We want our own drive axle for the new site dumper: a rigid axle with a differential and disc brakes, ready to bolt under the machine. Plan on 1,500 a year, at no more than €2,800 each to build. The axle carries 6,500 kg on 0.8 m tyres at up to 12 km/h, through mud, water and potholes, so allow for bumps of twice the static load. The propeller shaft gives 700 Nm steadily and 2,450 Nm in short peaks, and turns at 1,200 rpm at most. At the peak I need at least 28,000 Nm at the two wheels together.

Nothing may hang more than 190 mm below the axle's centreline, the brakes must fit inside a 390 mm rim, and it should weigh under 380 kg dry. With hot linings I want 8,000 Nm of braking from the two wheels together at 76 bar. The system can reach 120 bar, and that must not break anything. Fluid is DOT 4, and the pipes end in M10 x 1 fittings to ISO 4038. A mechanic should be able to change pads with hand tools, without opening the hydraulics.

These faces are fixed. The wheels sit 1,219 mm apart, face to face, each on eight 9/16-18 UNF studs on a 165.1 mm circle, centred on a 124 mm pilot. The frame sits on two flat seats at 600 mm centres, leaning 4° toward the input. Four M20 screws come down into each: two 150 mm apart on the seat's centre, two 120 mm apart and 36 mm further out. The propeller shaft is SAE 1410: 69.85 mm spigot, four 7/16 in bolts on a 95.24 mm circle. Some buyers add a park brake, so leave two 14 mm holes, 87 mm apart, beside the input.

**Design reasoning**

**What the wheels ask of the gears**

At 12 km/h a 0.4 m tyre radius gives 80 rpm. The 1,200 rpm limit therefore allows a ratio of up to 15:1, and 28,000 Nm from 2,450 Nm needs at least 11.4:1. I aim near 13.

A single bevel pair cannot do it. With a 12-tooth pinion of module 6.75 the crown wheel would be over a metre across. The reduction has to be split, and the 190 mm below the centreline decides where. With 4.4:1 in the bevels and 3:1 after them, the crown wheel has 53 teeth and a radius of 179 mm, and a 14 mm wall takes it to 193 mm. I therefore take 33:12 = 2.75 in the bevels and a planetary set on each side with a 20-tooth sun and a 76-tooth annulus, 1 + 76/20 = 4.8. Together that is 13.2:1.

The planetary sets could sit in the wheel hubs, which would relieve the axle shafts. But the calipers already start 416 mm from the middle, and they, the disc and the wheel bearings fill the length to the wheel face at 609.5 mm. Inboard, both sets also share the differential's oil. The price is that each axle shaft carries the full wheel torque.

**Bevel gears and differential**

The cost aim decides the teeth: straight, not spiral. At top speed the crown wheel's pitch line runs at 4.5 m/s, slow enough for straight teeth, and they need neither a spiral-bevel machine nor lapping.

The pinion overhangs two opposed taper bearings. A third bearing on its nose has no room: the pinion's teeth end 78 mm from the axle's centreline and the differential case reaches 74 mm. A ground shim behind the head bearing's cup sets the pinion's depth. Two threaded adjusters set the crown wheel and preload its bearings.

The differential carries 2,450 x 2.75 = 6,740 Nm. Four of its eight M12 bolts are fitted bolts with 13 mm shanks on a 124 mm circle. They take 27 kN each, or 205 MPa in shear. Two pins cross in a half lap and carry four small pinions.

**Final reduction**

The sun has no bearing and centres itself between three planets. Each annulus must be held against 12,800 Nm. Two 16 mm dowels, half in the ring and half in the case, take 46 kN each, about 140 MPa on their sides. That needs no teeth or keyways cut in the case.

**From shaft to spindle to bearing**

Each shaft carries 2,450 x 13.2 / 2 = 16,170 Nm. In a 56 mm stem that is 469 MPa in shear, so the shaft is 42CrMo4, induction hardened. Its core yields at about 375 MPa in shear, so the hardening must reach deeper than 5.6 mm. If it also carried the wheel, it would see about 200 MPa of bending, reversed every turn. I let it float instead: the hub runs on a hollow spindle, and the shaft only turns it.

The shaft's spline is 63 mm over its tips and must pass through the spindle, whose bore is 64 mm. With the load at the wheel face, 31.9 kN acts 107.5 mm outside the inner bearing's shoulder. An 80 mm spindle there has 116 MPa. Doubled for bumps, and with a notch factor of about 1.75, that is 405 MPa. With the side load reckoned below it has 330 MPa, or 578 with the notch, against the arm steel's yield of 600. An 85 mm spindle has 84 MPa, or 294 in the fillet at a bump. So the inner bearing has an 85 mm bore and the outer one 80.

**Brakes inside the rim**

The rim leaves room for a 300 mm disc with a lining 43.5 mm wide. One caliper a wheel would need four 58 mm pistons, which would overhang the lining by 7 mm on each side. Two calipers with four 44 mm pistons each fit within a radius of about 176 mm. They sit fore and aft, so their brake forces form a couple.

A sliding caliper has fewer pistons, but its guides would work in mud. These calipers are fixed and split at the disc. The fluid crosses the joint through two drillings, each sealed by an O-ring.

The pocket is open outward. With the wheel off, pull two split pins and two pins, and the pads come out.

**Castings and the frame seats**

The case, hubs, carriers, bearing housings, differential halves and outer caliper halves are sand castings in ductile iron EN-GJS-700-2. The arms and the inner caliper halves are sand castings in steel G42CrMo4, quenched and tempered, for the reasons given below. All have 1.5° of draft on the drafted walls. At 1,500 a year the patterns pay, and casting gives these shapes in one piece. The case narrows from 338 mm at its flanges to 304 mm between them. A straight barrel over the same bore would only add iron.

Cost also shapes the ends. The disc is cast in one with the hub, so a worn disc takes the hub with it. Both arms come from one casting and differ only in how the flange holes are turned against the seat's 4° lean. All other pieces of the final drives and hubs are the same left and right.

The seats are tapped M20 through, because the arm's neck leaves no room for nuts under the outer holes. They also bar the way to the upper caliper screws' shank bores, so these are back-bored through the core holes before tapping.

**Gears, shafts and bought parts**

The crown wheel and bevel pinion are forged, cut, carburised and ground. The differential gears are precision forged, and the suns and planets hobbed. The annuli are broached and hardened. Axle shafts and input flange are forged and turned.

Bearings, seals, screws, brake pads, needle cages, circlips and plugs are bought in standard sizes. Two lip seals close the input, a cassette seal the back of each hub and an O-ring its front. The rear plug sets the oil level at the axis, and cored ways lead splashed oil to the pinion's bearings and back.

**Order of assembly**

1. The pinion goes in from inside the case, followed from the front by spacer, shim, tail bearing, seals, flange and nut.
2. The differential is bolted up on the bench, since no tool reaches its bolts later. It enters from the side: the crown wheel is 225.5 mm across and the opening 232.
3. Bearing housings and adjusters follow, then annuli, suns, carriers and arms.
4. Hubs go on and their nuts are locked. The axle shafts slide in from outside.
5. Calipers, pads and pins come last, then the plate, breather and plugs.

**Check against the brief**

- Wheel torque: met. 32,340 Nm before losses, and above 28,000 with a tenth lost.
- Input speed: met, 1,050 rpm at 12 km/h.
- Strength at the 2,450 Nm peak: not met. Bevel and differential teeth are at or above their static limit, and I estimate 390 MPa at the carrier's spring-pin holes against a yield of 420, to be tested. The teeth must be larger, and the case with them; the sizes have to be worked out within 190 mm and 380 kg.
- 700 Nm steadily: to be tested. I estimate that the gears last at about a third of the peak.
- 6,500 kg with double bumps: the spindle meets it, at 294 MPa against a yield of 600. The arm's neck is to be tested; with load, pull and peak torque together I estimate 380 MPa.
- 190 mm below centre: met as drawn, 169 mm; open until the larger case is sized.
- 390 mm rim: met, about 353 mm.
- Mass: estimated at 347 kg as drawn, to be weighed; the larger teeth and case add to it.
- Braking: met by sum. At 76 bar and a hot friction of 0.4, sixteen pistons give 16 x 11.6 kN x 0.4 x 0.126 m = 9,300 Nm.
- 120 bar: to be tested. In iron the caliper lugs would come close to yield. They can't be thicker, since the upper screws, 54 mm long with their heads, have only 59 mm between lug and frame seat. The inner halves are therefore cast in the same steel as the arms, which leaves at least 600/420 = 1.4.
- Pad change: met, as only pins are pulled and the pistons stay in.
- DOT 4 and pipe ends: met, with EPDM seals and M10 x 1 ports to ISO 4038.
- Fixed faces: met. The wheel faces are 2 x 609.5 = 1,219 mm apart and the seats 2 x 300 = 600 mm; holes, pilot and spigot have the sizes asked.
- Mud and water: seals to be tested.
- €2,800: not costed; this has to be done with the larger teeth and case. Straight teeth, the one-piece hub and disc, and the shared castings serve it.

Some weak spots remain. A side load of half the wheel load would bring the spindle's fillet to yield in iron: (3.4 + 6.4) kNm gives 240 MPa, or 420 with the notch. The arms are therefore cast in quenched and tempered steel with a yield of at least 600 MPa, which leaves 600/420 = 1.4 here and 600/380 = 1.6 at the neck; they cost more than iron ones, and weigh 33 kg each instead of 31. The wheel stands outside its bearings, so the outer one takes 31.9 x 107.5/67 = 51 kN. Its life, and its static load at a double bump, have yet to be worked out. Friction at the wheel studs holds an estimated 7 to 9 kNm, and at the caliper screws about 70 bar; above that the joints bear on the shanks. Such slip can work them loose. The dumper's wheels therefore need cone nuts in countersunk holes, and it must be checked that the cones seat fully with the wheel on its pilot. The caliper screws are fitted ones, as dowels have no room beside them: their 14.5 mm shanks sit closely in the lug and 4 mm deep in the arm. At 120 bar and a cold friction of 0.5, each takes 25.5 kN. Without any help from friction in the joint, that is 155 MPa in shear and 440 MPa on the arm's bore, against 600. The upper caliper screws need a short key.

The model that follows still lacks one change: the larger teeth, and the larger case that they need. Please don't release the axle for building until these are in, the wheels and their nuts are settled, and the sums, tests and costing left open above are done.

design.py (build123d, millimetres) builds the pieces and their assembly, and ends with product, the parts list, where each made piece names the folder of its shop programs. Its other words: bodies: what moves as one, the first standing still; joins: how the copies of a body hold; joints: a tree, each at 0 in the pose drawn; stops: copies that meet at the end of a range; loops: pins that close a linkage; couples: gears, screws, belts and cables; springs: their two ends; order: each copy with the way it comes from, and how far; show: about six seconds of the product at work; stands: false if it is held, hung or bolted down; mounted: what a wall, door or bench holds; part_of: the larger machine; carries: the load of its use; yearly: how many are made in a year; spec: the ratings, loads, sizes and flows of such a product. Part 1 of 3:

FILE: design.py
"""Rigid drive axle: bevel pair, four-pinion differential, two planetary sets, four disc calipers.

Round pieces are drawn about z, with z measured from the middle of the axle.
A profile is a half section of (diameter, z) or (diameter, z, corner); a corner is a radius, or a chamfer if negative.
"""
from functools import cache
from math import acos, atan2, cos, degrees, hypot, pi, radians, sin, tan

from build123d import *


SNUG, TIGHT, DRIVEN = 0.02, 0.05, 0.09  # a bearing ring that is set in place; press fits on ground or bored seats, and on turned ones
PLAY, SPIGOT_PLAY, DRAFT = 0.06, 0.14, 1.5  # running fit, fit of the large spigots, degrees on cast walls
TILT = 4  # the pads lean toward the input

# Gears
PINION_TEETH, CROWN_TEETH, SPIDER_TEETH, SIDE_TEETH = 12, 33, 8, 12
SUN_TEETH, PLANET_TEETH, PLANETS, MODULE, BACKLASH = 20, 28, 3, 3, 0.3
ANNULUS_TEETH = SUN_TEETH + 2 * PLANET_TEETH
BEVEL_RATIO, PLANET_RATIO = CROWN_TEETH / PINION_TEETH, 1 + ANNULUS_TEETH / SUN_TEETH  # 13.2 : 1 in all
ORBIT = MODULE * (SUN_TEETH + PLANET_TEETH) / 2
BEVEL_PRESSURE, BEVEL_BACKLASH, BEVEL_FACE = 22.5, 0.36, 33
CROWNING = 0.03  # cut off the pinion's flanks toward toe and heel, so that they bear in the middle; drawn straight
PINION, CROWN = (PINION_TEETH, CROWN_TEETH, 6.75, 0.35), (CROWN_TEETH, PINION_TEETH, 6.75, -0.35)
SPIDER, SIDE = (SPIDER_TEETH, SIDE_TEETH, 6.5, 0.25), (SIDE_TEETH, SPIDER_TEETH, 6.5, -0.25)
INPUT_SPLINE, SUN_SPLINE, SHAFT_SPLINE, SPLINE_PLAY = (36, 1), (40, 1), (40, 1.5), 0.12  # teeth, module
SPLINE_TIP, ANNULUS_TIP = 0.6, 0.75  # modules; inner teeth stop short of the hobbed roots

# Taper roller bearings: bore, outside, overall width, cone width, cup width
HEAD_BEARING, TAIL_BEARING = (41.275, 88.9, 30.16, 29.37, 23), (38.1, 82.55, 29.37, 28.58, 23)
DIFF_BEARING, HUB_BEARING, INNER_BEARING = (55, 90, 23, 23, 17.5), (80, 125, 29, 29, 22), (85, 130, 30, 29, 24)
SPINDLE_FILLET = 6  # the inner hub cone is the pattern that clears this radius

# Main case
CASE_D, CASE_END, WAIST_D, CASE_WALL = 338, 182, 304, 14
AXLE_HEIGHT = CASE_D / 2
ARM_BOLTS, ARM_PCD, ARM_BOLT_DEPTH = 12, 306, 36
ANNULUS_D, ANNULUS_IN, ANNULUS_OUT, DOWEL_D = 276, 130, 176, 16
DOWELS = [(0, way * ANNULUS_D / 2) for way in (1, -1)]  # half in the annulus and half in the case
DOWEL_GROOVES = [(0, way * (ANNULUS_D / 2 - 0.2)) for way in (1, -1)]  # cut deeper in the annulus, which grows in the quench
HOUSING_D, HOUSING_SEAT, HOUSING_FACE, THROAT_D = 270, 92, 106, 232
HOUSING_SCREWS, HOUSING_PCD, HOUSING_SCREW_DEPTH = 8, 252, 24
CASE_OUTSIDE = [(0, -CASE_END), (CASE_D, -CASE_END), (CASE_D, -126, 60), (WAIST_D, -96, 60),
                (WAIST_D, 96, 60), (CASE_D, 126, 60), (CASE_D, CASE_END), (0, CASE_END)]
SADDLE_Z, SADDLE_X, SADDLE_SLOPE = 125.5, 37, 25  # the hollow on top
NOSE_D, NOSE_FACE, NOSE_TAPER, NOSE_BLEND, BOSS_D, BOSS_FACE = 172, 230, 15, 28, 103, 238
LUG_STEP, LUG_R, LUG_H, LUG_BACK, LUG_HOLE_X, LUG_HOLES, LUG_HOLE_D = 75, 141, 128, 219, 112, 87, 14
PLATE_X, PLATE_SEAT, PLATE_W, PLATE_H, PLATE_T, PLATE_HOLES, DRIVE_HOLE = -160, 172, 24, 64, 1, 54, 2.6
BREATHER_X, BREATHER_SEAT, PLUG_SEAT, PLUG_D = -124, 163, 159, 20.955  # plugs: ISO 7 R1/2; the rear one sets the oil level at the axis

# Input
PINION_BACK, PRELOAD_SHIM, NOSE_THROAT = 115, 0.5, 72
DEPTH_SHIM = 0.91  # nominal; ground in steps of 0.025 and picked for each pinion and head bearing
HEAD_SEAT, HEAD_BOSS = PINION_BACK + HEAD_BEARING[2] + DEPTH_SHIM, 121
FLANGE_END, NUT_SEAT, FLANGE_FACE, PINION_END = 212, 254, 288, 286
TAIL_SEAT = FLANGE_END - TAIL_BEARING[2]
SEAL_TRACK, SEAL_D, SEAL_W, SEAL_SEAT, INPUT_SPLINE_FROM = 56, 85, 8, 216, 225
GALLERY_W, DRIFT_SLOT_D, DRIFT_SLOT_R, NUT_WASHER_D, NUT_WASHER_T = 24, 24, 29, 52, 6
FLANGE_D, FLANGE_T, FLANGE_PILOT, FLANGE_PCD, FLANGE_HOLE = 116, 9, 69.85 + SNUG, 95.24, 11.5  # companion flange for a 1410-series propeller shaft: 2.75 in spigot, 7/16 in bolts
FLANGE_ANGLES = (-10, 90, 170, 270)
COVER_SEAT, COVER_BACK, COVER_FRONT, COVER_T = 60, 233, 248, 1.5

# Differential
DIFF_D, DIFF_FACE, DIFF_BOSS, CROWN_BACK, JOURNAL_FROM, DIFF_BOLTS, DIFF_PCD = 148, 44, 84, 62, 70, 8, 124
FITTED_D, DIFF_HOLE, REGISTER_D, REGISTER_H = 13, 13.5, 142, 4
JOURNAL_TO = JOURNAL_FROM + DIFF_BEARING[2]
GEAR_BALL, GEAR_TOE, WASHER_T, SIDE_BACK, SIDE_HUB, SIDE_END, SPIDER_D = 49, 34, 1, 34, 50, 52, 22
DIFF_BALL = GEAR_BALL + WASHER_T + 0.1
OIL_HOLE_D, OIL_HOLE_Z, OIL_FLAT, OIL_FLAT_END = 16, 22, 1.5, 55
ADJUSTER_THREAD, ADJUSTER_D, ADJUSTER_BORE, ADJUSTER_FACE, NOTCHES, NOTCH_D, LOCK_R = 92, 118, 78, 112, 16, 11, 58
SLOTS, SLOT_R, SLOT_W, SLOT_ARC, WEB_D, WEB_FROM = 4, 92, 24, 50, 226, 84

# Planetary sets
CARRIER_D, CARRIER_IN, WINDOW_IN, WINDOW_OUT, CARRIER_OUT, CARRIER_END = 200, 115, 129, 177, 195, 236
CARRIER_BORE, SPACER_D, SPACER_SEAT, SPACER_T, RING_T = 82, 75, 192, 5, 2.5
RING_GROOVE, RING_Z = (78, 2.65), SPACER_SEAT - SPACER_T - RING_T / 2 - 0.1  # DIN 472, with its full edge margin behind the cored face
PLANET_PIN, PLANET_BORE, NEEDLE_W, SPRING_PIN = 35, 42, 20, 6
PLANET_IN, PLANET_OUT = WINDOW_IN + WASHER_T + 0.15, WINDOW_OUT - WASHER_T - 0.15
SPRING_PIN_Z = (CARRIER_IN + WINDOW_IN) / 2
SUN_FROM, SUN_SPLINE_TO, SUN_TEETH_FROM, SUN_TEETH_TO, SUN_TO = SPIDER_D / 2 + 0.5, 54, 128, 178, SPACER_SEAT - SPACER_T - 0.5

# Arms
ARM_FLANGE, ARM_W, ARM_TOP, ARM_BLEND, SPINDLE_BORE = 205, 96, 57, 36, 64
ARM_IN = ANNULUS_OUT + 0.3  # the spigot stops short of the annulus, so that the flange seats
JACK_ANGLES, JACK_PCD = (60, 240), 300
PAD_CENTRE, PAD_TOP, PAD_T, PAD_W, PAD_IN, PAD_OUT, PAD_RUNOUT, PAD_HOLE = 300, 60, 35, 184, 278, 385, 415, 20
PAD_BLEND, PAD_FILLET = 16, 12  # the pad runs into the neck
PAD_HOLES = [(x, z) for half, z in ((75, PAD_CENTRE), (60, PAD_CENTRE + 36)) for x in (-half, half)]  # tapped M20 through, for the machine's screws from above
EAR_IN, EAR_OUT, EAR_X, EAR_Y, EAR_R, EAR_PLATE_H = 459, 479, 82.5, 44.45, 13, 124
HUB_SEAL, INNER_CONE, OUTER_CONE, SPINDLE_END, KEY_W, KEY_FLOOR = 105, 502, 569, 589, 11, 36

# Hubs and axle shafts
DISC_D, DISC_TRACK, DISC_T, DISC_MID, HUB_BACK, BARREL_D = 300, 211, 24, 495, 489, 142
HUB_D, STUD_SEAT, HUB_FACE, WHEEL_FACE, PILOT_D, PILOT_FACE = 204, 579, 595.5, 609.5, 124, 624.5
STUDS, STUD_PCD, STUD_D, STUD_KNURL, STUD_TIP, STUD_WAY = 8, 165.1, 14.29, 16, 645, 27  # wheel pattern 8 on 6.5 in, studs 9/16-18 UNF
SHAFT_SCREW_PCD, SHAFT_SCREW_SEAT, PULLER_PCD, PULLER_ANGLE = 180, WHEEL_FACE - 10.6, 154, -32
DISH_IN, DISH_OUT, DISH_BAR, DISH_DEPTH, DISH_CORNER, DISH_STEP = 18, 38, 8, 2, 3.5, 5
SHAFT_D, SHAFT_END, SHAFT_SPLINE_TO, SHAFT_SPIGOT, SPIGOT_BORE, SHAFT_LEAD = 56, SPACER_SEAT + 0.5, 240, SPINDLE_END + 1.5, 126, 4
ORING_D, ORING_W, ORING_DEPTH = 135, 4, 2.3  # face groove for a 3 mm cord
SPACER_W, TAB_T, HUB_NUT_W = 3, 1.75, 15

# Calipers: x outward from the axle, z from the joint between the halves
CALIPER_R, SLOT_FLOOR, DISC_SLOT_R, POCKET_FLOOR, POCKET_Y, BRIDGE_T, CALIPER_T = 174, 14, 152, 30, 65.5, 47, 75
PISTON_X, PISTON_Y, PISTON_D, BORE_FLOOR = 123, 27, 44, 66
GROOVE_D, GROOVE_Z, GROOVE_W, LINK_D, LINK_Y, PASSAGE_D, TRANSFER_D = 50, 36, 4, 30, 10.5, 5, 12
PISTON_SEAL, ROLL_BACK = (43.3, GROOVE_D, 3.4), 0.6  # the seal flexes into a chamfer on the pad's side of its groove, and draws the piston back
WIPER_D, WIPER_Z, WIPER_W, BLEED_THREAD, PORT_THREAD, PORT_BORE = 48, 31.5, 2, 13, 7, 3.3
BRIDGE_SCREWS, SPOT_FACE = ((145, 76, 46, 70), (120, 110.5, 33, 55)), 46  # x, y, seat, screw length
LEDGE_Z, LEDGE_Y, LEDGE_ANGLE, NOTCH_W = 39, 98.5, 38.5, 10  # the inner half steps down at its tips
BLEED_X, BLEED_Y, PORT_Y, PORT_FACE, PIN_X, PIN_Y, PIN_D, SPLIT_Z = 135, 95, 12, 79, 160, 48, 6, BRIDGE_T + 3  # the split pin stands clear of the cast boss
LUG_SEAT, LUG_FACE = DISC_MID - EAR_IN, DISC_MID - EAR_IN + 15
SHANK_D, SHANK_WASHER, SHANK_END, SHANK_BORE = 14.5, 2.5, 21.5, 6  # fitted caliper screws: the shank ends 4 deep in the arm, and its thread runs out in the rest of the bore
LUG_END, LUG_FLARE, LUG_WEB = EAR_R + 1, 40, 82  # end radius and flank angle of the lugs, edge of the web between them
PAD_GAP, LINING_T, BACKPLATE_T, LINING_IN = 0.6, 11, 5, 99  # the gap as fitted; at the first stop the pistons slip through their seals and take up most of it
LINING_BACK = DISC_T / 2 + PAD_GAP + LINING_T
PAD_BACK = LINING_BACK + BACKPLATE_T


def polar(r, angle):
    return r * cos(radians(angle)), r * sin(radians(angle))


def ring_of(pcd, count, half_step=False):
    """Places evenly spaced on a circle."""
    return [polar(pcd / 2, (k + half_step / 2) * 360 / count) for k in range(count)]


def both_sides(points):
    """An outline from its half above the x axis."""
    return points + [(x, -y, *r) for x, y, *r in reversed(points) if y]


def outline(points):
    """A flat shape through (x, y) or (x, y, corner)."""
    with BuildSketch() as shape:
        Polygon(*[p[:2] for p in points], align=None)
        for x, y, size in (p for p in points if len(p) == 3):
            (fillet if size > 0 else chamfer)(shape.vertices().sort_by_distance((x, y, 0))[0], abs(size))
    return shape.sketch


def turned(outside, inside=()):
    """A body of revolution; both profiles rise along z."""
    with BuildPart() as piece:
        with BuildSketch(Plane.XZ):
            add(outline([(d / 2, *rest) for d, *rest in [*outside, *reversed(inside)]]))
        revolve(axis=Axis.Z)
    return piece.part


def tube(bore, outside, start, end):
    return [(bore, start), (outside, start), (outside, end), (bore, end)]


def drafted(shape, z, height):
    """A cast block that narrows away from the level z."""
    with BuildPart() as block:
        extrude(Pos(0, 0, z) * shape, amount=height, dir=(0, 0, 1))
        draft(block.faces().filter_by(lambda f: abs(f.normal_at().Z) < 0.1), Plane.XY.offset(z), DRAFT if height > 0 else -DRAFT)
    return block.part


def drilled(d, depth):
    """What a drill removes below z = 0, with its point."""
    return turned([(0, 0), (d, 0), (d, -depth), (0, -depth - d / 2 / tan(radians(59)))])


def holes(plane, places, d, depth, pointed=False):
    with Locations(*[plane * Pos(*p) for p in places]):
        add(drilled(d, depth) if pointed else turned(tube(0, d, -depth, 0)), mode=Mode.SUBTRACT)


def tapped(plane, places, d, pitch, depth):
    """Blind threads, drilled three pitches deeper."""
    holes(plane, places, d, depth)
    holes(plane, places, d - pitch, depth + 3 * pitch, pointed=True)


def level(z, up=True):
    return Plane((0, 0, z), x_dir=(1, 0, 0), z_dir=(0, 0, 1 if up else -1))


def spur(teeth, module, thinner=0.0, addendum=1.0, dedendum=1.25):
    """Outline of 20 degree involute teeth, one of them on the x axis."""
    pitch = teeth * module / 2
    base, root, tip = pitch * cos(radians(20)), pitch - dedendum * module, pitch + addendum * module
    involute = lambda r: tan(a := acos(base / max(r, base))) - a
    half = lambda r: degrees((pi * module / 2 - thinner) / (2 * pitch) + involute(pitch) - involute(r))
    low = max(base, root)
    radii = [low + (tip - low) * t for t in (0, 0.1, 0.3, 0.6, 1)]
    with BuildLine() as tooth:
        for way in (-1, 1):
            Spline([polar(r, way * half(r)) for r in radii])
            if root < low:
                Line(polar(root, way * half(low)), polar(low, way * half(low)))
        RadiusArc(polar(tip, -half(tip)), polar(tip, half(tip)), -tip)
        RadiusArc(polar(root, half(low)), polar(root, 360 / teeth - half(low)), -root)
    return Face(Wire([edge.rotate(Axis.Z, k * 360 / teeth) for k in range(teeth) for edge in tooth.edges()]))


def spline_bore(spline):
    return spur(*spline, thinner=-SPLINE_PLAY / 2, addendum=1.15, dedendum=SPLINE_TIP)


def tip_d(teeth, module):
    return module * (teeth + 2)


def bore_d(teeth, module, tip=SPLINE_TIP):
    return module * (teeth - 2 * tip)


def root_d(teeth, module):
    return module * (teeth - 2.5)


def cones(teeth, mate, module, shift):
    """A bevel gear's cone distance and its root, pitch and tip angles."""
    distance, pitch = module * hypot(teeth, mate) / 2, degrees(atan2(teeth, mate))
    return distance, *(pitch + degrees(atan2((h + shift) * module, distance)) if h else pitch for h in (-1.2, 0, 0.95))


def on_cone(distance, angle):
    z, r = polar(distance, angle)
    return 2 * r, z


def tooth_space(gear):
    """One space of a bevel gear at its heel, square to the pitch line; its flanks are spherical involutes."""
    teeth, _, module, shift = gear
    distance, *angles = cones(*gear)
    root, pitch, tip = map(radians, angles)
    base = sin(pitch) * cos(radians(BEVEL_PRESSURE))
    roll = lambda g: acos(cos(g) / (1 - base**2) ** 0.5) / base - acos(base / (1 - base**2) ** 0.5 / tan(g))
    width = module * (pi / 2 - 2 * shift * tan(radians(BEVEL_PRESSURE))) + BEVEL_BACKLASH / 2
    low = max(root + 0.35 * module / distance, pi / 2 - acos(base / cos(radians(10))))
    flank = []
    for g in (low + (tip + 0.1 * module / distance - low) * k / 4 for k in range(5)):
        half = width / (teeth * module) + roll(g) - roll(pitch)
        ray = Vector(sin(g) * cos(half), sin(g) * sin(half), cos(g)).rotate(Axis.Y, -degrees(pitch))
        flank.append((ray.X * distance / ray.Z, ray.Y * distance / ray.Z))
    floor, rim = distance * tan(root - pitch), (flank[-1][0] + 2 * module, flank[-1][1])
    with BuildSketch() as shape:
        with BuildLine():
            side = Spline(flank)
            corner = side @ 0 + (side % 0) * ((floor - flank[0][0]) / (side % 0).X)
            Polyline((floor, 0), corner, flank[0])
            Polyline(flank[-1], rim, (rim[0], 0))
            mirror(about=Plane.XZ)
        make_face()
        fillet(shape.vertices().group_by(Axis.X)[0].filter_by(lambda v: abs(v.Y) > 0.01), 0.33 * module)
    return shape.sketch


def tooth_spaces(gear):
    """All spaces of a bevel gear whose cones meet at the origin, one of them toward x."""
    distance, _, pitch, _ = cones(*gear)
    heel = Rot(0, pitch, 0) * Pos(0, 0, distance) * tooth_space(gear)
    space = loft([scale(heel, f, about=(0, 0, 0), mode=Mode.PRIVATE).face() for f in (0.55, 1.2)], ruled=True, mode=Mode.PRIVATE)
    return [space.rotate(Axis.Z, k * 360 / gear[0]) for k in range(gear[0])]


# Main case: drawn as it stands, x along the axle
SIDES = {1: Plane((0, 0, 0), x_dir=(0, 1, 0), z_dir=(1, 0, 0)), -1: Plane((0, 0, 0), x_dir=(0, -1, 0), z_dir=(-1, 0, 0))}
NOSE = Plane.XZ
REAR = Plane((0, PLUG_SEAT, 0), x_dir=(1, 0, 0), z_dir=(0, 1, 0))
UNDER = level(-PLUG_SEAT, up=False)
CASE_INSIDE = [(0, -CASE_END), (THROAT_D, -CASE_END), (THROAT_D, -62, 4), (WAIST_D - 2 * CASE_WALL, -52, 8),
               (WAIST_D - 2 * CASE_WALL, 52, 8), (THROAT_D, 62, 4), (THROAT_D, CASE_END), (0, CASE_END)]
CASE_SEATS = [(0, HOUSING_SEAT), (HOUSING_D, HOUSING_SEAT), (HOUSING_D, ANNULUS_IN), (ANNULUS_D, ANNULUS_IN),
              (ANNULUS_D, CASE_END), (0, CASE_END)]
NOSE_BORE = [(0, 100), (HEAD_BEARING[1] - TIGHT, 100), (HEAD_BEARING[1] - TIGHT, HEAD_SEAT), (NOSE_THROAT, HEAD_SEAT),
             (NOSE_THROAT, TAIL_SEAT), (TAIL_BEARING[1] - TIGHT, TAIL_SEAT), (TAIL_BEARING[1] - TIGHT, SEAL_SEAT),
             (SEAL_D, SEAL_SEAT), (SEAL_D, BOSS_FACE - 2), (SEAL_D + 4 * tan(radians(30)), BOSS_FACE), (0, BOSS_FACE)]
# Oil ways, as (along the nose, up): the crown wheel's splash runs in between the pinion's bearings, and back from behind the seals
OIL_FEED = [(100, 92), (TAIL_SEAT - 7, 76, 14), (TAIL_SEAT - 7, 26), (HEAD_SEAT + 8, 26), (HEAD_SEAT + 8, 58, 6), (100, 68)]
OIL_RETURN = [(100, -68), (SEAL_SEAT - 10, -56, 6), (SEAL_SEAT - 10, -26), (SEAL_SEAT - 1, -26), (SEAL_SEAT - 1, -76, 14), (100, -90)]


def saddle(lower=0):
    top = SADDLE_Z - lower + 100 * tan(radians(SADDLE_SLOPE))
    with BuildPart() as cut:
        with BuildSketch(Plane.XZ):
            add(outline([(-SADDLE_X - 100, top), (-SADDLE_X, SADDLE_Z - lower, 100), (SADDLE_X, SADDLE_Z - lower, 100), (SADDLE_X + 100, top)]))
        extrude(amount=CASE_D / 2, both=True)
    return cut.part


@cache
def case_outside():
    with BuildPart() as case:
        add(SIDES[1] * turned(CASE_OUTSIDE))
        add(NOSE * Rot(0, 0, -90) * turned([(0, 0), (NOSE_D + 2 * NOSE_FACE * tan(radians(NOSE_TAPER)), 0), (NOSE_D, NOSE_FACE, 3), (0, NOSE_FACE)]))
        fillet(case.edges(Select.NEW), NOSE_BLEND)
        add(saddle(), mode=Mode.SUBTRACT)
        fillet(case.edges(Select.NEW), 6)
    return case.part


def case_lug():
    """Takes a park brake, and is empty here."""
    with BuildPart() as lug:
        plan = outline([(40, -170), (66, -LUG_BACK + 20), (80, -LUG_BACK, 14), (LUG_R + 9, -LUG_BACK), (LUG_R + 9, -BOSS_FACE - 4), (40, -BOSS_FACE - 4)])
        add([drafted(plan, 0, way * LUG_H) for way in (1, -1)])
        with BuildSketch(NOSE) as face:
            Circle(LUG_R)
            Rectangle(2 * CASE_END, LUG_H, mode=Mode.INTERSECT)
            fillet(face.vertices(), 18)
        extrude(amount=BOSS_FACE + 9, mode=Mode.INTERSECT)
    return lug.part


@cache
def case_casting():
    with BuildPart() as case:
        add(case_outside())
        add(case_lug())
        for plane in (REAR, UNDER):
            add(plane * turned([(0, -20), (50, -20), (44, 0, 3), (0, 0)]))
        with BuildSketch(NOSE.offset(PLATE_SEAT)), Locations((PLATE_X, 0)):
            RectangleRounded(PLATE_W + 10, PLATE_H + 10, 5)
        extrude(amount=-12, taper=-6)
    return case.part


@cache
def case_room():
    with BuildPart() as room:
        add(SIDES[1] * turned(CASE_INSIDE))
        add(saddle(lower=12), mode=Mode.SUBTRACT)
        add(NOSE * turned([(0, HEAD_BOSS), (106, HEAD_BOSS, 3), (112, 150), (0, 150)]), mode=Mode.SUBTRACT)
    return room.part

def nose_ways(stock=0):
    """The cored oil ways, and two slots through which a drift reaches the backs of the pinion's cups."""
    with BuildPart() as ways:
        with BuildSketch(Plane((0, 0, 0), x_dir=(0, -1, 0), z_dir=(-1, 0, 0))):
            add([outline(OIL_FEED), outline(OIL_RETURN)])
        extrude(amount=GALLERY_W / 2, both=True)
        fillet(ways.edges().filter_by(Plane.YZ), 3)
        with BuildSketch(NOSE.offset(HEAD_SEAT - stock)), PolarLocations(DRIFT_SLOT_R, 2):
            Circle(DRIFT_SLOT_D / 2)
        extrude(amount=TAIL_SEAT - HEAD_SEAT + 2 * stock)
    return ways.part

def make_main_case():
    with BuildPart() as case:
        add(case_casting())
        with BuildSketch(Plane.XY):
            add(outline([(0, -NOSE_FACE), (LUG_STEP, -NOSE_FACE, 4), (LUG_STEP, -BOSS_FACE), (CASE_END, -BOSS_FACE), (CASE_END, -FLANGE_FACE), (0, -FLANGE_FACE)]))
        extrude(amount=LUG_H, both=True, mode=Mode.SUBTRACT)
        add(NOSE * turned([(0, 220), (BOSS_D + 12, 220), (BOSS_D + 12, NOSE_FACE), (BOSS_D, NOSE_FACE, 4), (BOSS_D, BOSS_FACE), (0, BOSS_FACE)]))
        add(case_room(), mode=Mode.SUBTRACT)
        add(NOSE * turned(NOSE_BORE), mode=Mode.SUBTRACT)
        add(nose_ways(), mode=Mode.SUBTRACT)
        for s, end in SIDES.items():
            add(end * turned(CASE_SEATS), mode=Mode.SUBTRACT)
            holes(end.offset(CASE_END), DOWELS, DOWEL_D, CASE_END - ANNULUS_IN)
            tapped(end.offset(CASE_END), ring_of(ARM_PCD, ARM_BOLTS, True), 16, 2, ARM_BOLT_DEPTH)
            tapped(end.offset(HOUSING_SEAT), ring_of(HOUSING_PCD, HOUSING_SCREWS, True), 10, 1.5, HOUSING_SCREW_DEPTH)
        holes(NOSE.offset(BOSS_FACE), [(LUG_HOLE_X, v * LUG_HOLES / 2) for v in (-1, 1)], LUG_HOLE_D, 24)
        holes(NOSE.offset(PLATE_SEAT), [(PLATE_X, v * PLATE_HOLES / 2) for v in (-1, 1)], DRIVE_HOLE, 7, pointed=True)
        holes(level(BREATHER_SEAT + 10), [(BREATHER_X, 0)], 22, 10)
        holes(level(BREATHER_SEAT), [(BREATHER_X, 0)], 10, 32)
        for plane in (REAR, UNDER):
            holes(plane, [(0, 0)], PLUG_D, 30)
    return case.part


def make_plate():
    with BuildPart() as plate:
        with BuildSketch():
            RectangleRounded(PLATE_W, PLATE_H, 2)
            with GridLocations(0, PLATE_HOLES, 1, 2):
                Circle(1.6, mode=Mode.SUBTRACT)
        extrude(amount=PLATE_T)
    return plate.part


# Both bearing walls are bolted in, since the mill cuts no M92 thread in the case
HOUSING_FROM, CUP_SEAT = JOURNAL_FROM + 4, DIFF_BEARING[1] + SNUG  # the adjuster slides the cup
HOUSING_SPIGOT = HOUSING_D - 2 * SNUG
HOUSING_OUTSIDE = [(116, HOUSING_FROM), (WEB_D, WEB_FROM, 3), (WEB_D, HOUSING_SEAT, 2), (HOUSING_SPIGOT, HOUSING_SEAT, -1), (HOUSING_SPIGOT, HOUSING_FACE, -1)]
HOUSING_INSIDE = [(CUP_SEAT, HOUSING_FROM, -1), (CUP_SEAT, JOURNAL_TO - 4), (ADJUSTER_THREAD + 1, JOURNAL_TO - 4), (ADJUSTER_THREAD + 1, JOURNAL_TO),
                  (ADJUSTER_THREAD, JOURNAL_TO), (ADJUSTER_THREAD, HOUSING_FACE)]


def oil_slots():
    with BuildPart() as slots:
        with BuildSketch(Plane.XY.offset(HOUSING_FROM - 5)):
            for k in range(SLOTS):
                SlotArc(CenterArc((0, 0), SLOT_R, k * 360 / SLOTS - SLOT_ARC / 2, SLOT_ARC, mode=Mode.PRIVATE), SLOT_W)
        extrude(amount=HOUSING_FACE - HOUSING_FROM + 10, taper=2)
    return slots.part


def make_bearing_housing():
    with BuildPart() as housing:
        add(turned(HOUSING_OUTSIDE, HOUSING_INSIDE))
        add(oil_slots(), mode=Mode.SUBTRACT)
        holes(level(HOUSING_FACE), ring_of(HOUSING_PCD, HOUSING_SCREWS, True), 11, 15)
        tapped(level(HOUSING_FACE), [(LOCK_R, 0)], 6, 1, 14)
    return housing.part


ADJUSTER_OUTSIDE = [(ADJUSTER_THREAD, JOURNAL_TO, -1), (ADJUSTER_THREAD, HOUSING_FACE - 3), (ADJUSTER_THREAD - 3, HOUSING_FACE - 3),
                    (ADJUSTER_THREAD - 3, HOUSING_FACE + 1), (ADJUSTER_D, HOUSING_FACE + 1), (ADJUSTER_D, ADJUSTER_FACE)]
ADJUSTER_INSIDE = [(82, JOURNAL_TO), (82, JOURNAL_TO + 4), (ADJUSTER_BORE, JOURNAL_TO + 6), (ADJUSTER_BORE, ADJUSTER_FACE)]  # relieved for the bearing's cage


def make_adjuster():
    with BuildPart() as ring:
        add(turned(ADJUSTER_OUTSIDE, ADJUSTER_INSIDE))
        holes(level(ADJUSTER_FACE), ring_of(2 * LOCK_R, NOTCHES), NOTCH_D, 6)
    return ring.part


# Input: z runs from the axle toward the flange
def bevel_blank(gear):
    """Corners of the toothed rim: root and tip at the toe, tip and root at the heel."""
    distance, root, pitch, tip = cones(*gear)
    at = lambda along, angle: on_cone(along / cos(radians(angle - pitch)), angle)
    return at(distance - BEVEL_FACE, root - 1), at(distance - BEVEL_FACE, tip), at(distance, tip), at(distance, root - 1)


def spline_cut(spline, start, end):
    """What the hob takes from a shaft."""
    with BuildPart() as waste:
        with BuildSketch(Plane.XY.offset(start)):
            Circle(tip_d(*spline) / 2 + 1)
            add(spur(*spline, thinner=SPLINE_PLAY / 2, addendum=1.1), mode=Mode.SUBTRACT)
        extrude(amount=end - start)
    return waste.part


HEAD_CONE, TAIL_CONE = PINION_BACK + HEAD_BEARING[3], FLANGE_END - TAIL_BEARING[3]
HEAD_JOURNAL, TAIL_JOURNAL, INPUT_NECK = HEAD_BEARING[0] + TIGHT, TAIL_BEARING[0] + SNUG, root_d(*INPUT_SPLINE) - 0.25
PINION_HEAD = [*bevel_blank(PINION), (58, PINION_BACK)]
PINION_SHANK = [(HEAD_JOURNAL, PINION_BACK, 1), (HEAD_JOURNAL, HEAD_CONE - 3), (TAIL_JOURNAL, HEAD_CONE - 1, 1), (TAIL_JOURNAL, FLANGE_END - 7), (INPUT_NECK, FLANGE_END - 1, 3),
                (INPUT_NECK, INPUT_SPLINE_FROM, 2), (tip_d(*INPUT_SPLINE), INPUT_SPLINE_FROM + 5), (tip_d(*INPUT_SPLINE), NUT_SEAT - 2, -1), (24, NUT_SEAT - 2, 1), (24, PINION_END, -1.5)]


def make_pinion():
    with BuildPart() as pinion:
        add(turned([(0, PINION_HEAD[0][1]), *PINION_HEAD, *PINION_SHANK, (0, PINION_END)]))
        add(tooth_spaces(PINION), mode=Mode.SUBTRACT)
        add(spline_cut(INPUT_SPLINE, INPUT_SPLINE_FROM, NUT_SEAT), mode=Mode.SUBTRACT)
        add(turned([(0, PINION_END - 6), (7, PINION_END), (0, PINION_END)]), mode=Mode.SUBTRACT)
    return pinion.part


PINION_SPACER = tube(38.3, 49, HEAD_CONE, TAIL_CONE - PRELOAD_SHIM)


def make_pinion_spacer():
    return turned(PINION_SPACER)


SHIM_RING = (74, 88.5)


def make_depth_shim():
    return turned(tube(*SHIM_RING, 0, DEPTH_SHIM))


NUT_WASHER = tube(24.5, NUT_WASHER_D, NUT_SEAT, NUT_SEAT + NUT_WASHER_T)


def make_pinion_washer():
    """Bridges the flange's spline under the nut."""
    return turned(NUT_WASHER)


SUN_TURN = TILT * PLANET_RATIO
PINION_TURN = -SUN_TURN * BEVEL_RATIO
INPUT_BORE = bore_d(*INPUT_SPLINE)
FLANGE_OUTSIDE = [(SEAL_TRACK, FLANGE_END, -1.5), (SEAL_TRACK, COVER_BACK), (COVER_SEAT + DRIVEN, COVER_BACK, -0.5), (COVER_SEAT + DRIVEN, COVER_FRONT, 3),  # knurled
                  (72, COVER_FRONT), (72, FLANGE_FACE - FLANGE_T, 2), (FLANGE_D, FLANGE_FACE - FLANGE_T, -0.5), (FLANGE_D, FLANGE_FACE, -0.5)]
FLANGE_INSIDE = [(40, FLANGE_END), (INPUT_BORE, FLANGE_END + 3), (INPUT_BORE, NUT_SEAT), (55, NUT_SEAT, 1), (55, 270), (58, FLANGE_FACE - 2),
                 (FLANGE_PILOT, FLANGE_FACE - 2, 0.5), (FLANGE_PILOT, FLANGE_FACE)]


def make_input_flange():
    with BuildPart() as flange:
        add(turned(FLANGE_OUTSIDE, FLANGE_INSIDE))
        with BuildSketch(Plane.XY.offset(FLANGE_END)):
            add(spline_bore(INPUT_SPLINE), rotation=PINION_TURN)
        extrude(amount=NUT_SEAT - FLANGE_END, mode=Mode.SUBTRACT)
        holes(level(FLANGE_FACE), [polar(FLANGE_PCD / 2, a) for a in FLANGE_ANGLES], FLANGE_HOLE, FLANGE_T)
    return flange.part


COVER_OUTSIDE = [(COVER_SEAT, COVER_BACK), (COVER_SEAT, COVER_FRONT, 4), (80, COVER_FRONT, 6), (113, 241, 5), (113, COVER_BACK)]


def make_seal_cover():
    with BuildPart() as cover:
        with BuildSketch(Plane.XZ):
            with BuildLine():
                FilletPolyline([(d / 2, z) for d, z, *_ in COVER_OUTSIDE], radius=[p[2] for p in COVER_OUTSIDE[1:-1]])
                offset(amount=COVER_T, side=Side.RIGHT)
            make_face()
        revolve(axis=Axis.Z)
    return cover.part


# Differential
# Every second bolt is a DIN 609 fitted one: its shank sits in H7 holes of the crown wheel and the crown half, and carries the torque
FITTED_BOLTS, PLAIN_BOLTS = (ring_of(DIFF_PCD, DIFF_BOLTS, True)[k::2] for k in (0, 1))
CROWN_RIM = bevel_blank(CROWN)
CROWN_OUTSIDE = [*CROWN_RIM[1:3], (CROWN_RIM[2][0], CROWN_RIM[2][1] + 4), (CROWN_RIM[2][0] - 12, CROWN_BACK)]
CROWN_INSIDE = [CROWN_RIM[0], (DIFF_D + 2, DIFF_FACE - 4), (DIFF_D + 2, DIFF_FACE, 1), (DIFF_BOSS, DIFF_FACE, -1.5), (DIFF_BOSS, CROWN_BACK)]


def make_crown_wheel():
    with BuildPart() as crown:
        add(turned(CROWN_OUTSIDE, CROWN_INSIDE))
        add(tooth_spaces(CROWN), mode=Mode.SUBTRACT)
        holes(level(CROWN_BACK), FITTED_BOLTS, FITTED_D, CROWN_BACK - DIFF_FACE)
        holes(level(CROWN_BACK), PLAIN_BOLTS, DIFF_HOLE, CROWN_BACK - DIFF_FACE)
    return crown.part


SIDE_SEAT, SUN_WAY = SIDE_BACK + WASHER_T + 0.1, tip_d(*SUN_SPLINE) + 1.5
# The halves centre on each other: a lip on the one goes over a register on the other
DIFF_LIP = [(REGISTER_D, 0), (REGISTER_D, -REGISTER_H, -0.5), (DIFF_D, -REGISTER_H)]
DIFF_REGISTER = [(REGISTER_D - 2 * SNUG, 0, -0.5), (REGISTER_D - 2 * SNUG, REGISTER_H + 0.5), (DIFF_D, REGISTER_H + 0.5)]
DIFF_OUTSIDE = [(DIFF_D, DIFF_FACE, -1), (DIFF_BOSS - 0.04, DIFF_FACE, 1), (DIFF_BOSS - 0.04, CROWN_BACK, -1), (68, CROWN_BACK, 3), (68, JOURNAL_FROM),
                (DIFF_BEARING[0] + TIGHT, JOURNAL_FROM), (DIFF_BEARING[0] + TIGHT, JOURNAL_TO - 1, -1)]
DIFF_INSIDE = [(2 * (DIFF_BALL**2 - SIDE_SEAT**2) ** 0.5, SIDE_SEAT), (SIDE_HUB, SIDE_SEAT), (SIDE_HUB, SIDE_END + 2), (SUN_WAY, SIDE_END + 2), (SUN_WAY, JOURNAL_TO - 1)]


def differential_half(joint, hole):
    with BuildPart() as half:
        add(turned(joint + DIFF_OUTSIDE, [(DIFF_INSIDE[0][0], 0), *DIFF_INSIDE]))
        with BuildPart(mode=Mode.SUBTRACT):
            Sphere(DIFF_BALL)
            split(bisect_by=Plane.XY.offset(SIDE_SEAT), keep=Keep.BOTTOM)
        for plane in (Plane.XZ, Plane.YZ):
            with BuildSketch(plane), Locations((0, -REGISTER_H)):
                SlotCenterToCenter(2 * REGISTER_H, SPIDER_D, rotation=90)
            extrude(amount=DIFF_D, both=True, mode=Mode.SUBTRACT)
        with Locations(Rot(0, 0, 45) * Pos(0, 0, OIL_HOLE_Z)):
            Cylinder(OIL_HOLE_D / 2, DIFF_D + 2, rotation=(0, 90, 0), mode=Mode.SUBTRACT)
        holes(level(DIFF_FACE), FITTED_BOLTS, hole, DIFF_FACE)
        holes(level(DIFF_FACE), PLAIN_BOLTS, DIFF_HOLE, DIFF_FACE)
    return half.part


def make_differential_half():
    return differential_half(DIFF_LIP, DIFF_HOLE)


def make_crown_half():
    return differential_half(DIFF_REGISTER, FITTED_D)


SPIDER_PIN_D, SPIDER_PIN_END, LAP_W, LAP_FLOOR = SPIDER_D - PLAY, DIFF_D / 2 - 2, SPIDER_D + 0.1, -0.1
SPIDER_PIN = [(0, -SPIDER_PIN_END), (SPIDER_PIN_D, -SPIDER_PIN_END, -1), (SPIDER_PIN_D, SPIDER_PIN_END, -1), (0, SPIDER_PIN_END)]


def make_spider_pin():
    """Two of these cross in a half lap, which keeps them from turning. A flat leads oil under the pinions and their washers, square to the load."""
    with BuildPart() as pin:
        add(turned(SPIDER_PIN))
        with Locations((SPIDER_D / 2 + LAP_FLOOR, 0, 0)):
            Box(SPIDER_D, SPIDER_D + 2, LAP_W, mode=Mode.SUBTRACT)
        with Locations((SPIDER_D / 2, 0, 0)):
            Box(2 * OIL_FLAT, SPIDER_D, 2 * OIL_FLAT_END, mode=Mode.SUBTRACT)
    return pin.part


def ball_blank(gear, ball):
    """The cone of a differential gear, with a ball-shaped heel."""
    _, root, _, tip = cones(*gear)
    toe = on_cone(GEAR_TOE, root - 1)
    with BuildPart() as wheel:
        add(turned([(0, toe[1]), toe, on_cone(GEAR_TOE + 3, tip), on_cone(2 * ball, tip), (0, 2 * ball)]))
        Sphere(ball, mode=Mode.INTERSECT, rotation=(0, 0, 180 / gear[0]))
    return wheel.part


def make_differential_pinion():
    with BuildPart() as pinion:
        add(ball_blank(SPIDER, GEAR_BALL))
        add(tooth_spaces(SPIDER), mode=Mode.SUBTRACT)
        holes(level(GEAR_BALL), [(0, 0)], SPIDER_D, GEAR_BALL)
    return pinion.part


CUP_WASHER = (SPIDER_D + 0.5, 40)


def make_cupped_washer():
    with BuildPart() as washer:
        Sphere(GEAR_BALL + WASHER_T + 0.05)
        Sphere(GEAR_BALL + 0.05, mode=Mode.SUBTRACT)
        add(turned(tube(*CUP_WASHER, 0, 2 * GEAR_BALL)), mode=Mode.INTERSECT)
    return washer.part


SIDE_BORE = bore_d(*SUN_SPLINE)


def make_side_gear():
    with BuildPart() as gear:
        add(ball_blank(SIDE, GEAR_BALL))
        add(tooth_spaces(SIDE), mode=Mode.SUBTRACT)
        split(bisect_by=Plane.XY.offset(SIDE_BACK), keep=Keep.BOTTOM)
        add(turned([(0, SIDE_BACK), (SIDE_HUB - PLAY, SIDE_BACK), (SIDE_HUB - PLAY, SIDE_END, -1), (0, SIDE_END)]))
        with BuildSketch():
            add(spline_bore(SUN_SPLINE))
        extrude(amount=SIDE_END, mode=Mode.SUBTRACT)
    return gear.part


# Planetary sets
SUN_NECK, SUN_D, PLANET_D = root_d(*SUN_SPLINE) - 0.25, tip_d(SUN_TEETH, MODULE), tip_d(PLANET_TEETH, MODULE)
SUN_OUTSIDE = [(tip_d(*SUN_SPLINE), SUN_FROM, -1.5), (tip_d(*SUN_SPLINE), SUN_SPLINE_TO), (SUN_NECK, SUN_SPLINE_TO + 8, 6), (SUN_NECK, SUN_TEETH_FROM, 7),
               (SUN_D, SUN_TEETH_FROM, -1), (SUN_D, SUN_TEETH_TO, -1), (48, SUN_TEETH_TO, 1), (48, SUN_TO, -1)]


def spur_cut(teeth, start, end):
    with BuildPart() as waste:
        with BuildSketch(Plane.XY.offset(start)):
            Circle(tip_d(teeth, MODULE) / 2 + 1)
            add(spur(teeth, MODULE, thinner=BACKLASH / 2, addendum=1.1), mode=Mode.SUBTRACT)
        extrude(amount=end - start)
    return waste.part


def make_sun_shaft():
    with BuildPart() as sun:
        add(turned([(0, SUN_FROM), *SUN_OUTSIDE, (0, SUN_TO)]))
        add(spline_cut(SUN_SPLINE, SUN_FROM, SUN_SPLINE_TO + 10), mode=Mode.SUBTRACT)
        add(spur_cut(SUN_TEETH, SUN_TEETH_FROM, SUN_TEETH_TO), mode=Mode.SUBTRACT)
    return sun.part


PLANET_OUTSIDE = [(PLANET_D, PLANET_IN, -1), (PLANET_D, PLANET_OUT, -1)]
PLANET_INSIDE = [(PLANET_BORE, PLANET_IN, -0.5), (PLANET_BORE, PLANET_OUT, -0.5)]


def make_planet():
    with BuildPart() as planet:
        add(turned(PLANET_OUTSIDE, PLANET_INSIDE))
        add(spur_cut(PLANET_TEETH, PLANET_IN, PLANET_OUT), mode=Mode.SUBTRACT)
    return planet.part


PIN_OUTSIDE = [(PLANET_PIN - 0.02, CARRIER_IN, -1), (PLANET_PIN - 0.02, CARRIER_OUT, -1)]


def make_planet_pin():
    with BuildPart() as pin:
        add(turned([(0, CARRIER_IN), *PIN_OUTSIDE, (0, CARRIER_OUT)]))
        with Locations((0, 0, SPRING_PIN_Z)):
            Cylinder(SPRING_PIN / 2, PLANET_PIN + 2, rotation=(0, 90, 0), mode=Mode.SUBTRACT)
    return pin.part


NEEDLE_SPACER = tube(PLANET_PIN + 0.3, PLANET_BORE - 1, PLANET_IN + NEEDLE_W + 0.2, PLANET_OUT - NEEDLE_W - 0.2)


def make_needle_spacer():
    return turned(NEEDLE_SPACER)


def annulus_teeth():
    return Rot(0, 0, 180 / ANNULUS_TEETH) * spur(ANNULUS_TEETH, MODULE, thinner=-BACKLASH / 2, addendum=1.25, dedendum=ANNULUS_TIP)


ANNULUS_BORE = bore_d(ANNULUS_TEETH, MODULE, ANNULUS_TIP)

ANNULUS_OUTSIDE = [(ANNULUS_D - SPIGOT_PLAY, ANNULUS_IN, -0.5), (ANNULUS_D - SPIGOT_PLAY, ANNULUS_OUT, -0.5)]


def make_annulus():
    with BuildPart() as ring:
        add(turned([(0, ANNULUS_IN), *ANNULUS_OUTSIDE, (0, ANNULUS_OUT)]))
        with BuildSketch(Plane.XY.offset(ANNULUS_IN)):
            add(annulus_teeth())
            with Locations(*DOWEL_GROOVES):
                Circle(DOWEL_D / 2)
        extrude(amount=ANNULUS_OUT - ANNULUS_IN, mode=Mode.SUBTRACT)
    return ring.part


SHAFT_BORE, PILLAR_CLEAR = bore_d(*SHAFT_SPLINE), (113, 65)
CARRIER_OUTSIDE = [(CARRIER_D, CARRIER_IN, -1), (CARRIER_D, CARRIER_OUT, -1), (116, CARRIER_OUT, 20), (88, CARRIER_OUT + 16, 10), (84, CARRIER_END, -1)]

CARRIER_INSIDE = [(CARRIER_BORE, CARRIER_IN), (CARRIER_BORE, WINDOW_OUT), (SPACER_D, WINDOW_OUT), (SPACER_D, SPACER_SEAT), (SHAFT_BORE, SPACER_SEAT),
                  (SHAFT_BORE, CARRIER_END, -3)]


def carrier_window(stock=0):
    """The room between the two plates, around three pillars; thrust pads stand 2 proud in it."""
    with BuildPart() as window:
        with BuildSketch(Plane.XY.offset(WINDOW_IN - 2)):
            Circle(CARRIER_D / 2 + 25)
            with BuildSketch(mode=Mode.SUBTRACT) as pillars:
                Circle(CARRIER_D / 2 - 3)
                Circle(CARRIER_BORE / 2 + 14, mode=Mode.SUBTRACT)
                with PolarLocations(PILLAR_CLEAR[0], PLANETS):
                    Circle(PILLAR_CLEAR[1], mode=Mode.SUBTRACT)
                with PolarLocations(ORBIT, PLANETS):
                    Circle(PLANET_D / 2 + 4, mode=Mode.SUBTRACT)
        extrude(amount=WINDOW_OUT - WINDOW_IN + 4)
        for z in (WINDOW_IN - 2, WINDOW_OUT - stock):
            with BuildSketch(Plane.XY.offset(z)):
                with PolarLocations(ORBIT + 6, PLANETS):
                    Circle(27)
            extrude(amount=2 + stock, mode=Mode.SUBTRACT)
    return window.part


def make_planet_carrier():
    with BuildPart() as carrier:
        add(turned(CARRIER_OUTSIDE, CARRIER_INSIDE))
        add(carrier_window(), mode=Mode.SUBTRACT)
        add(turned(tube(0, RING_GROOVE[0], RING_Z - RING_GROOVE[1] / 2, RING_Z + RING_GROOVE[1] / 2)), mode=Mode.SUBTRACT)
        with BuildSketch(Plane.XY.offset(SPACER_SEAT)):
            add(spline_bore(SHAFT_SPLINE))
        extrude(amount=CARRIER_END - SPACER_SEAT, mode=Mode.SUBTRACT)
        holes(level(CARRIER_END), ring_of(2 * ORBIT, PLANETS), PLANET_PIN, CARRIER_END - CARRIER_IN)
        with Locations((0, 0, SPRING_PIN_Z)), PolarLocations(ORBIT, PLANETS):
            Cylinder(SPRING_PIN / 2, ORBIT, rotation=(0, 90, 0), mode=Mode.SUBTRACT)
    return carrier.part


THRUST_SPACER = [(24, SPACER_SEAT - SPACER_T), (SPACER_D - 0.2, SPACER_SEAT - SPACER_T), (SPACER_D - 0.2, SPACER_SEAT, -1), (24, SPACER_SEAT)]


def make_thrust_spacer():
    return turned(THRUST_SPACER)


# Arms: y is up
INNER_SEAT, SPINDLE_D, SPINDLE_THREAD, EAR_RELIEF = INNER_BEARING[0] - 2 * SNUG, HUB_BEARING[0] - 2 * SNUG, 80, 157
INNER_CUP, OUTER_CUP = INNER_CONE + INNER_BEARING[2], OUTER_CONE - HUB_BEARING[2]
ARM_RIM = [(ANNULUS_D - SPIGOT_PLAY, ARM_IN, -1), (ANNULUS_D - SPIGOT_PLAY, CASE_END), (CASE_D, CASE_END), (CASE_D, ARM_FLANGE, -2), (274, ARM_FLANGE, 6)]
DOME = [(264, ARM_FLANGE + 4, 10), (40, ARM_FLANGE + 51)]
SPINDLE = [(HUB_SEAL, EAR_OUT, 4), (HUB_SEAL, INNER_CONE - 2), (HUB_SEAL - 1, INNER_CONE), (INNER_SEAT, INNER_CONE, SPINDLE_FILLET), (INNER_SEAT, INNER_CUP - 1),
           (SPINDLE_D, OUTER_CUP - 2, 10), (SPINDLE_D, OUTER_CONE), (SPINDLE_THREAD, OUTER_CONE + 1), (SPINDLE_THREAD, SPINDLE_END, -1.5)]
SPINDLE_MOUTH = [(SPINDLE_BORE, SPINDLE_END - 2), (SPINDLE_BORE + 4, SPINDLE_END)]
ARM_ROOM = [(252, ARM_IN), (246, 195, 8), (112, 209, 20), (96, 239, 8), (66, 246, 8), (66, 470)]


def arm_section():
    with BuildSketch() as section:
        Circle(ARM_W / 2)
        add(outline([(-ARM_W / 2, 0), (ARM_W / 2, 0), (ARM_W / 2, ARM_TOP - 2, 8), (0, ARM_TOP, 200), (-ARM_W / 2, ARM_TOP - 2, 8)]))
    return section.sketch


def arm_pad(stock=0):
    half, under = PAD_W / 2, PAD_TOP - PAD_T
    lean = half * tan(radians(DRAFT))
    plan = [(PAD_IN - lean, 0), (PAD_IN, half, 10), (PAD_OUT, half, 10), (PAD_OUT + lean / 2, ARM_W / 2, 14), (PAD_RUNOUT, ARM_W / 2), (PAD_RUNOUT + lean, 0)]
    underside = [(under - 15, 0), (under - 15, ARM_W / 2), (under - lean / 2, ARM_W / 2, PAD_FILLET), (under, half, 5)]
    across = Plane.XY.rotated((0, 0, 90))
    with BuildPart() as pad:
        with BuildSketch(across):
            add(outline(both_sides([*underside, (PAD_TOP + stock, half), (PAD_TOP + 2 * stock, 0)])))
        extrude(amount=EAR_IN)
        with BuildSketch(Plane.ZX):
            add(outline(both_sides(plan)))
        extrude(amount=2 * PAD_TOP, mode=Mode.INTERSECT)
    with BuildPart() as blend:
        with BuildSketch(Plane.XY.offset(PAD_IN + 1)):
            add(arm_section())
        extrude(amount=-2 * PAD_BLEND)
        with Locations((0, 0, PAD_IN + 1)):
            Box(PAD_W - 20, PAD_W, 2)
        fillet(blend.edges(Select.NEW), PAD_BLEND)
        with BuildSketch(across):
            add(outline(both_sides([*underside, (PAD_TOP - 1 - lean, half), (PAD_TOP - 1, 0)])))
        extrude(amount=EAR_IN, mode=Mode.INTERSECT)
    return pad.part + blend.part


def ear_plate():
    """The four-hole flange for the calipers."""
    corner = [(EAR_X + 3.5, 0), (EAR_X + 3.5, EAR_Y - EAR_R - 8, 10), (EAR_X + EAR_R, EAR_Y - EAR_R + 3, 9), (EAR_X + EAR_R, EAR_PLATE_H / 2 - 3, EAR_R), (0, EAR_PLATE_H / 2)]
    return outline(both_sides(corner + [(-x, *rest) for x, *rest in reversed(corner[:-1])]))


@cache
def arm_casting():
    with BuildPart() as arm:
        add(turned([(0, ARM_IN), *ARM_RIM, *DOME, (0, DOME[-1][1])]))
        with BuildSketch(Plane.XY.offset(ARM_FLANGE)):
            add(arm_section())
        extrude(amount=EAR_IN - ARM_FLANGE)
        fillet(arm.edges(Select.NEW), ARM_BLEND)
        with BuildSketch(Plane.ZX):
            add(outline([(EAR_IN - 1.5, -120), (EAR_IN - 4, 0, 200), (EAR_IN - 1.5, 120), (EAR_OUT + 1.5, 120), (EAR_OUT + 4, 0), (EAR_OUT + 1.5, -120)][::-1]))
        extrude(amount=100, both=True)
        fillet(arm.edges(Select.NEW), 12)
        with BuildSketch(Plane.XY.offset(PAD_RUNOUT)):
            Rectangle(CASE_D, CASE_D)
            add(ear_plate(), mode=Mode.SUBTRACT)
        extrude(amount=100, mode=Mode.SUBTRACT)
    return arm.part


def make_arm(hand):
    """hand: 1 right, -1 left. The two differ only in how the bolt circle is turned against the pad."""
    with BuildPart() as arm:
        add(arm_casting())
        add(arm_pad())
        split(bisect_by=Plane.XY.offset(EAR_OUT), keep=Keep.BOTTOM)
        add(turned(tube(EAR_RELIEF, CASE_D, PAD_RUNOUT, EAR_IN)), mode=Mode.SUBTRACT)
        add(turned([(0, EAR_OUT - 1), (120, EAR_OUT - 1), (120, EAR_OUT), *SPINDLE, (0, SPINDLE_END)]))
        add(turned([(0, ARM_IN), *ARM_ROOM, (SPINDLE_BORE, 472), *SPINDLE_MOUTH, (0, SPINDLE_END)]), mode=Mode.SUBTRACT)
        flange = level(ARM_FLANGE).rotated((0, 0, -hand * TILT))
        holes(flange, ring_of(ARM_PCD, ARM_BOLTS, True), 17, ARM_FLANGE - CASE_END)
        holes(flange, [polar(JACK_PCD / 2, a) for a in JACK_ANGLES], 14, ARM_FLANGE - CASE_END)
        ears = [(x, y) for x in (-EAR_X, EAR_X) for y in (-EAR_Y, EAR_Y)]
        holes(level(EAR_OUT), ears, 14, EAR_OUT - EAR_IN)
        holes(level(EAR_IN + SHANK_BORE), ears, SHANK_D, SHANK_BORE)  # for the fitted shanks
        top = Plane((0, PAD_TOP, 0), x_dir=(-1, 0, 0), z_dir=(0, 1, 0))
        holes(top, PAD_HOLES, PAD_HOLE, PAD_T + 12)
        holes(top, [(0, PAD_CENTRE)], PAD_HOLE, 12)
        with BuildSketch(top.offset(KEY_FLOOR - PAD_TOP)), Locations((0, SPINDLE_END)):
            SlotCenterToCenter(2 * (SPINDLE_END - OUTER_CONE + 1), KEY_W, rotation=90)
        extrude(amount=10, mode=Mode.SUBTRACT)
    return arm.part


def keyed_ring(outside):
    with BuildSketch() as ring:
        Circle(outside / 2)
        Circle(HUB_BEARING[0] / 2 + 0.2, mode=Mode.SUBTRACT)
        with Locations((0, KEY_FLOOR + 3.5)):
            Rectangle(KEY_W - 1, 6)
    return ring.sketch


def make_hub_spacer():
    with BuildPart() as spacer:
        extrude(keyed_ring(100), amount=SPACER_W)
    return spacer.part


DISC_IN, DISC_OUT, CUP_BORE = DISC_MID - DISC_T / 2, DISC_MID + DISC_T / 2, HUB_BEARING[1] - DRIVEN
INNER_BORE, SEAL_BORE, HUB_THROAT = INNER_BEARING[1] - DRIVEN, INNER_BEARING[1] + 2 * SNUG, 116  # each cup drops through the bore before its seat
HUB_DISC = [(200, HUB_BACK), (DISC_TRACK, DISC_IN), (DISC_D, DISC_IN, -0.5), (DISC_D, DISC_OUT, -0.5)]
HUB_WAIST = [(196, DISC_OUT), (192, DISC_OUT - 2), (BARREL_D, DISC_OUT - 1, 22), (BARREL_D, STUD_SEAT - 3, 6), (196, STUD_SEAT - 1)]
HUB_RIM = [(196, STUD_SEAT + 4), (HUB_D, STUD_SEAT + 4), (HUB_D, HUB_FACE, -0.5)]
HUB_INSIDE = [(SEAL_BORE, HUB_BACK, -1), (SEAL_BORE, INNER_CONE + 2), (INNER_BORE, INNER_CONE + 4), (INNER_BORE, INNER_CUP), (HUB_THROAT, INNER_CUP),
              (HUB_THROAT, OUTER_CUP), (CUP_BORE, OUTER_CUP), (CUP_BORE, OUTER_CONE - 4), (SPIGOT_BORE, OUTER_CONE - 2), (SPIGOT_BORE, HUB_FACE, -0.5)]
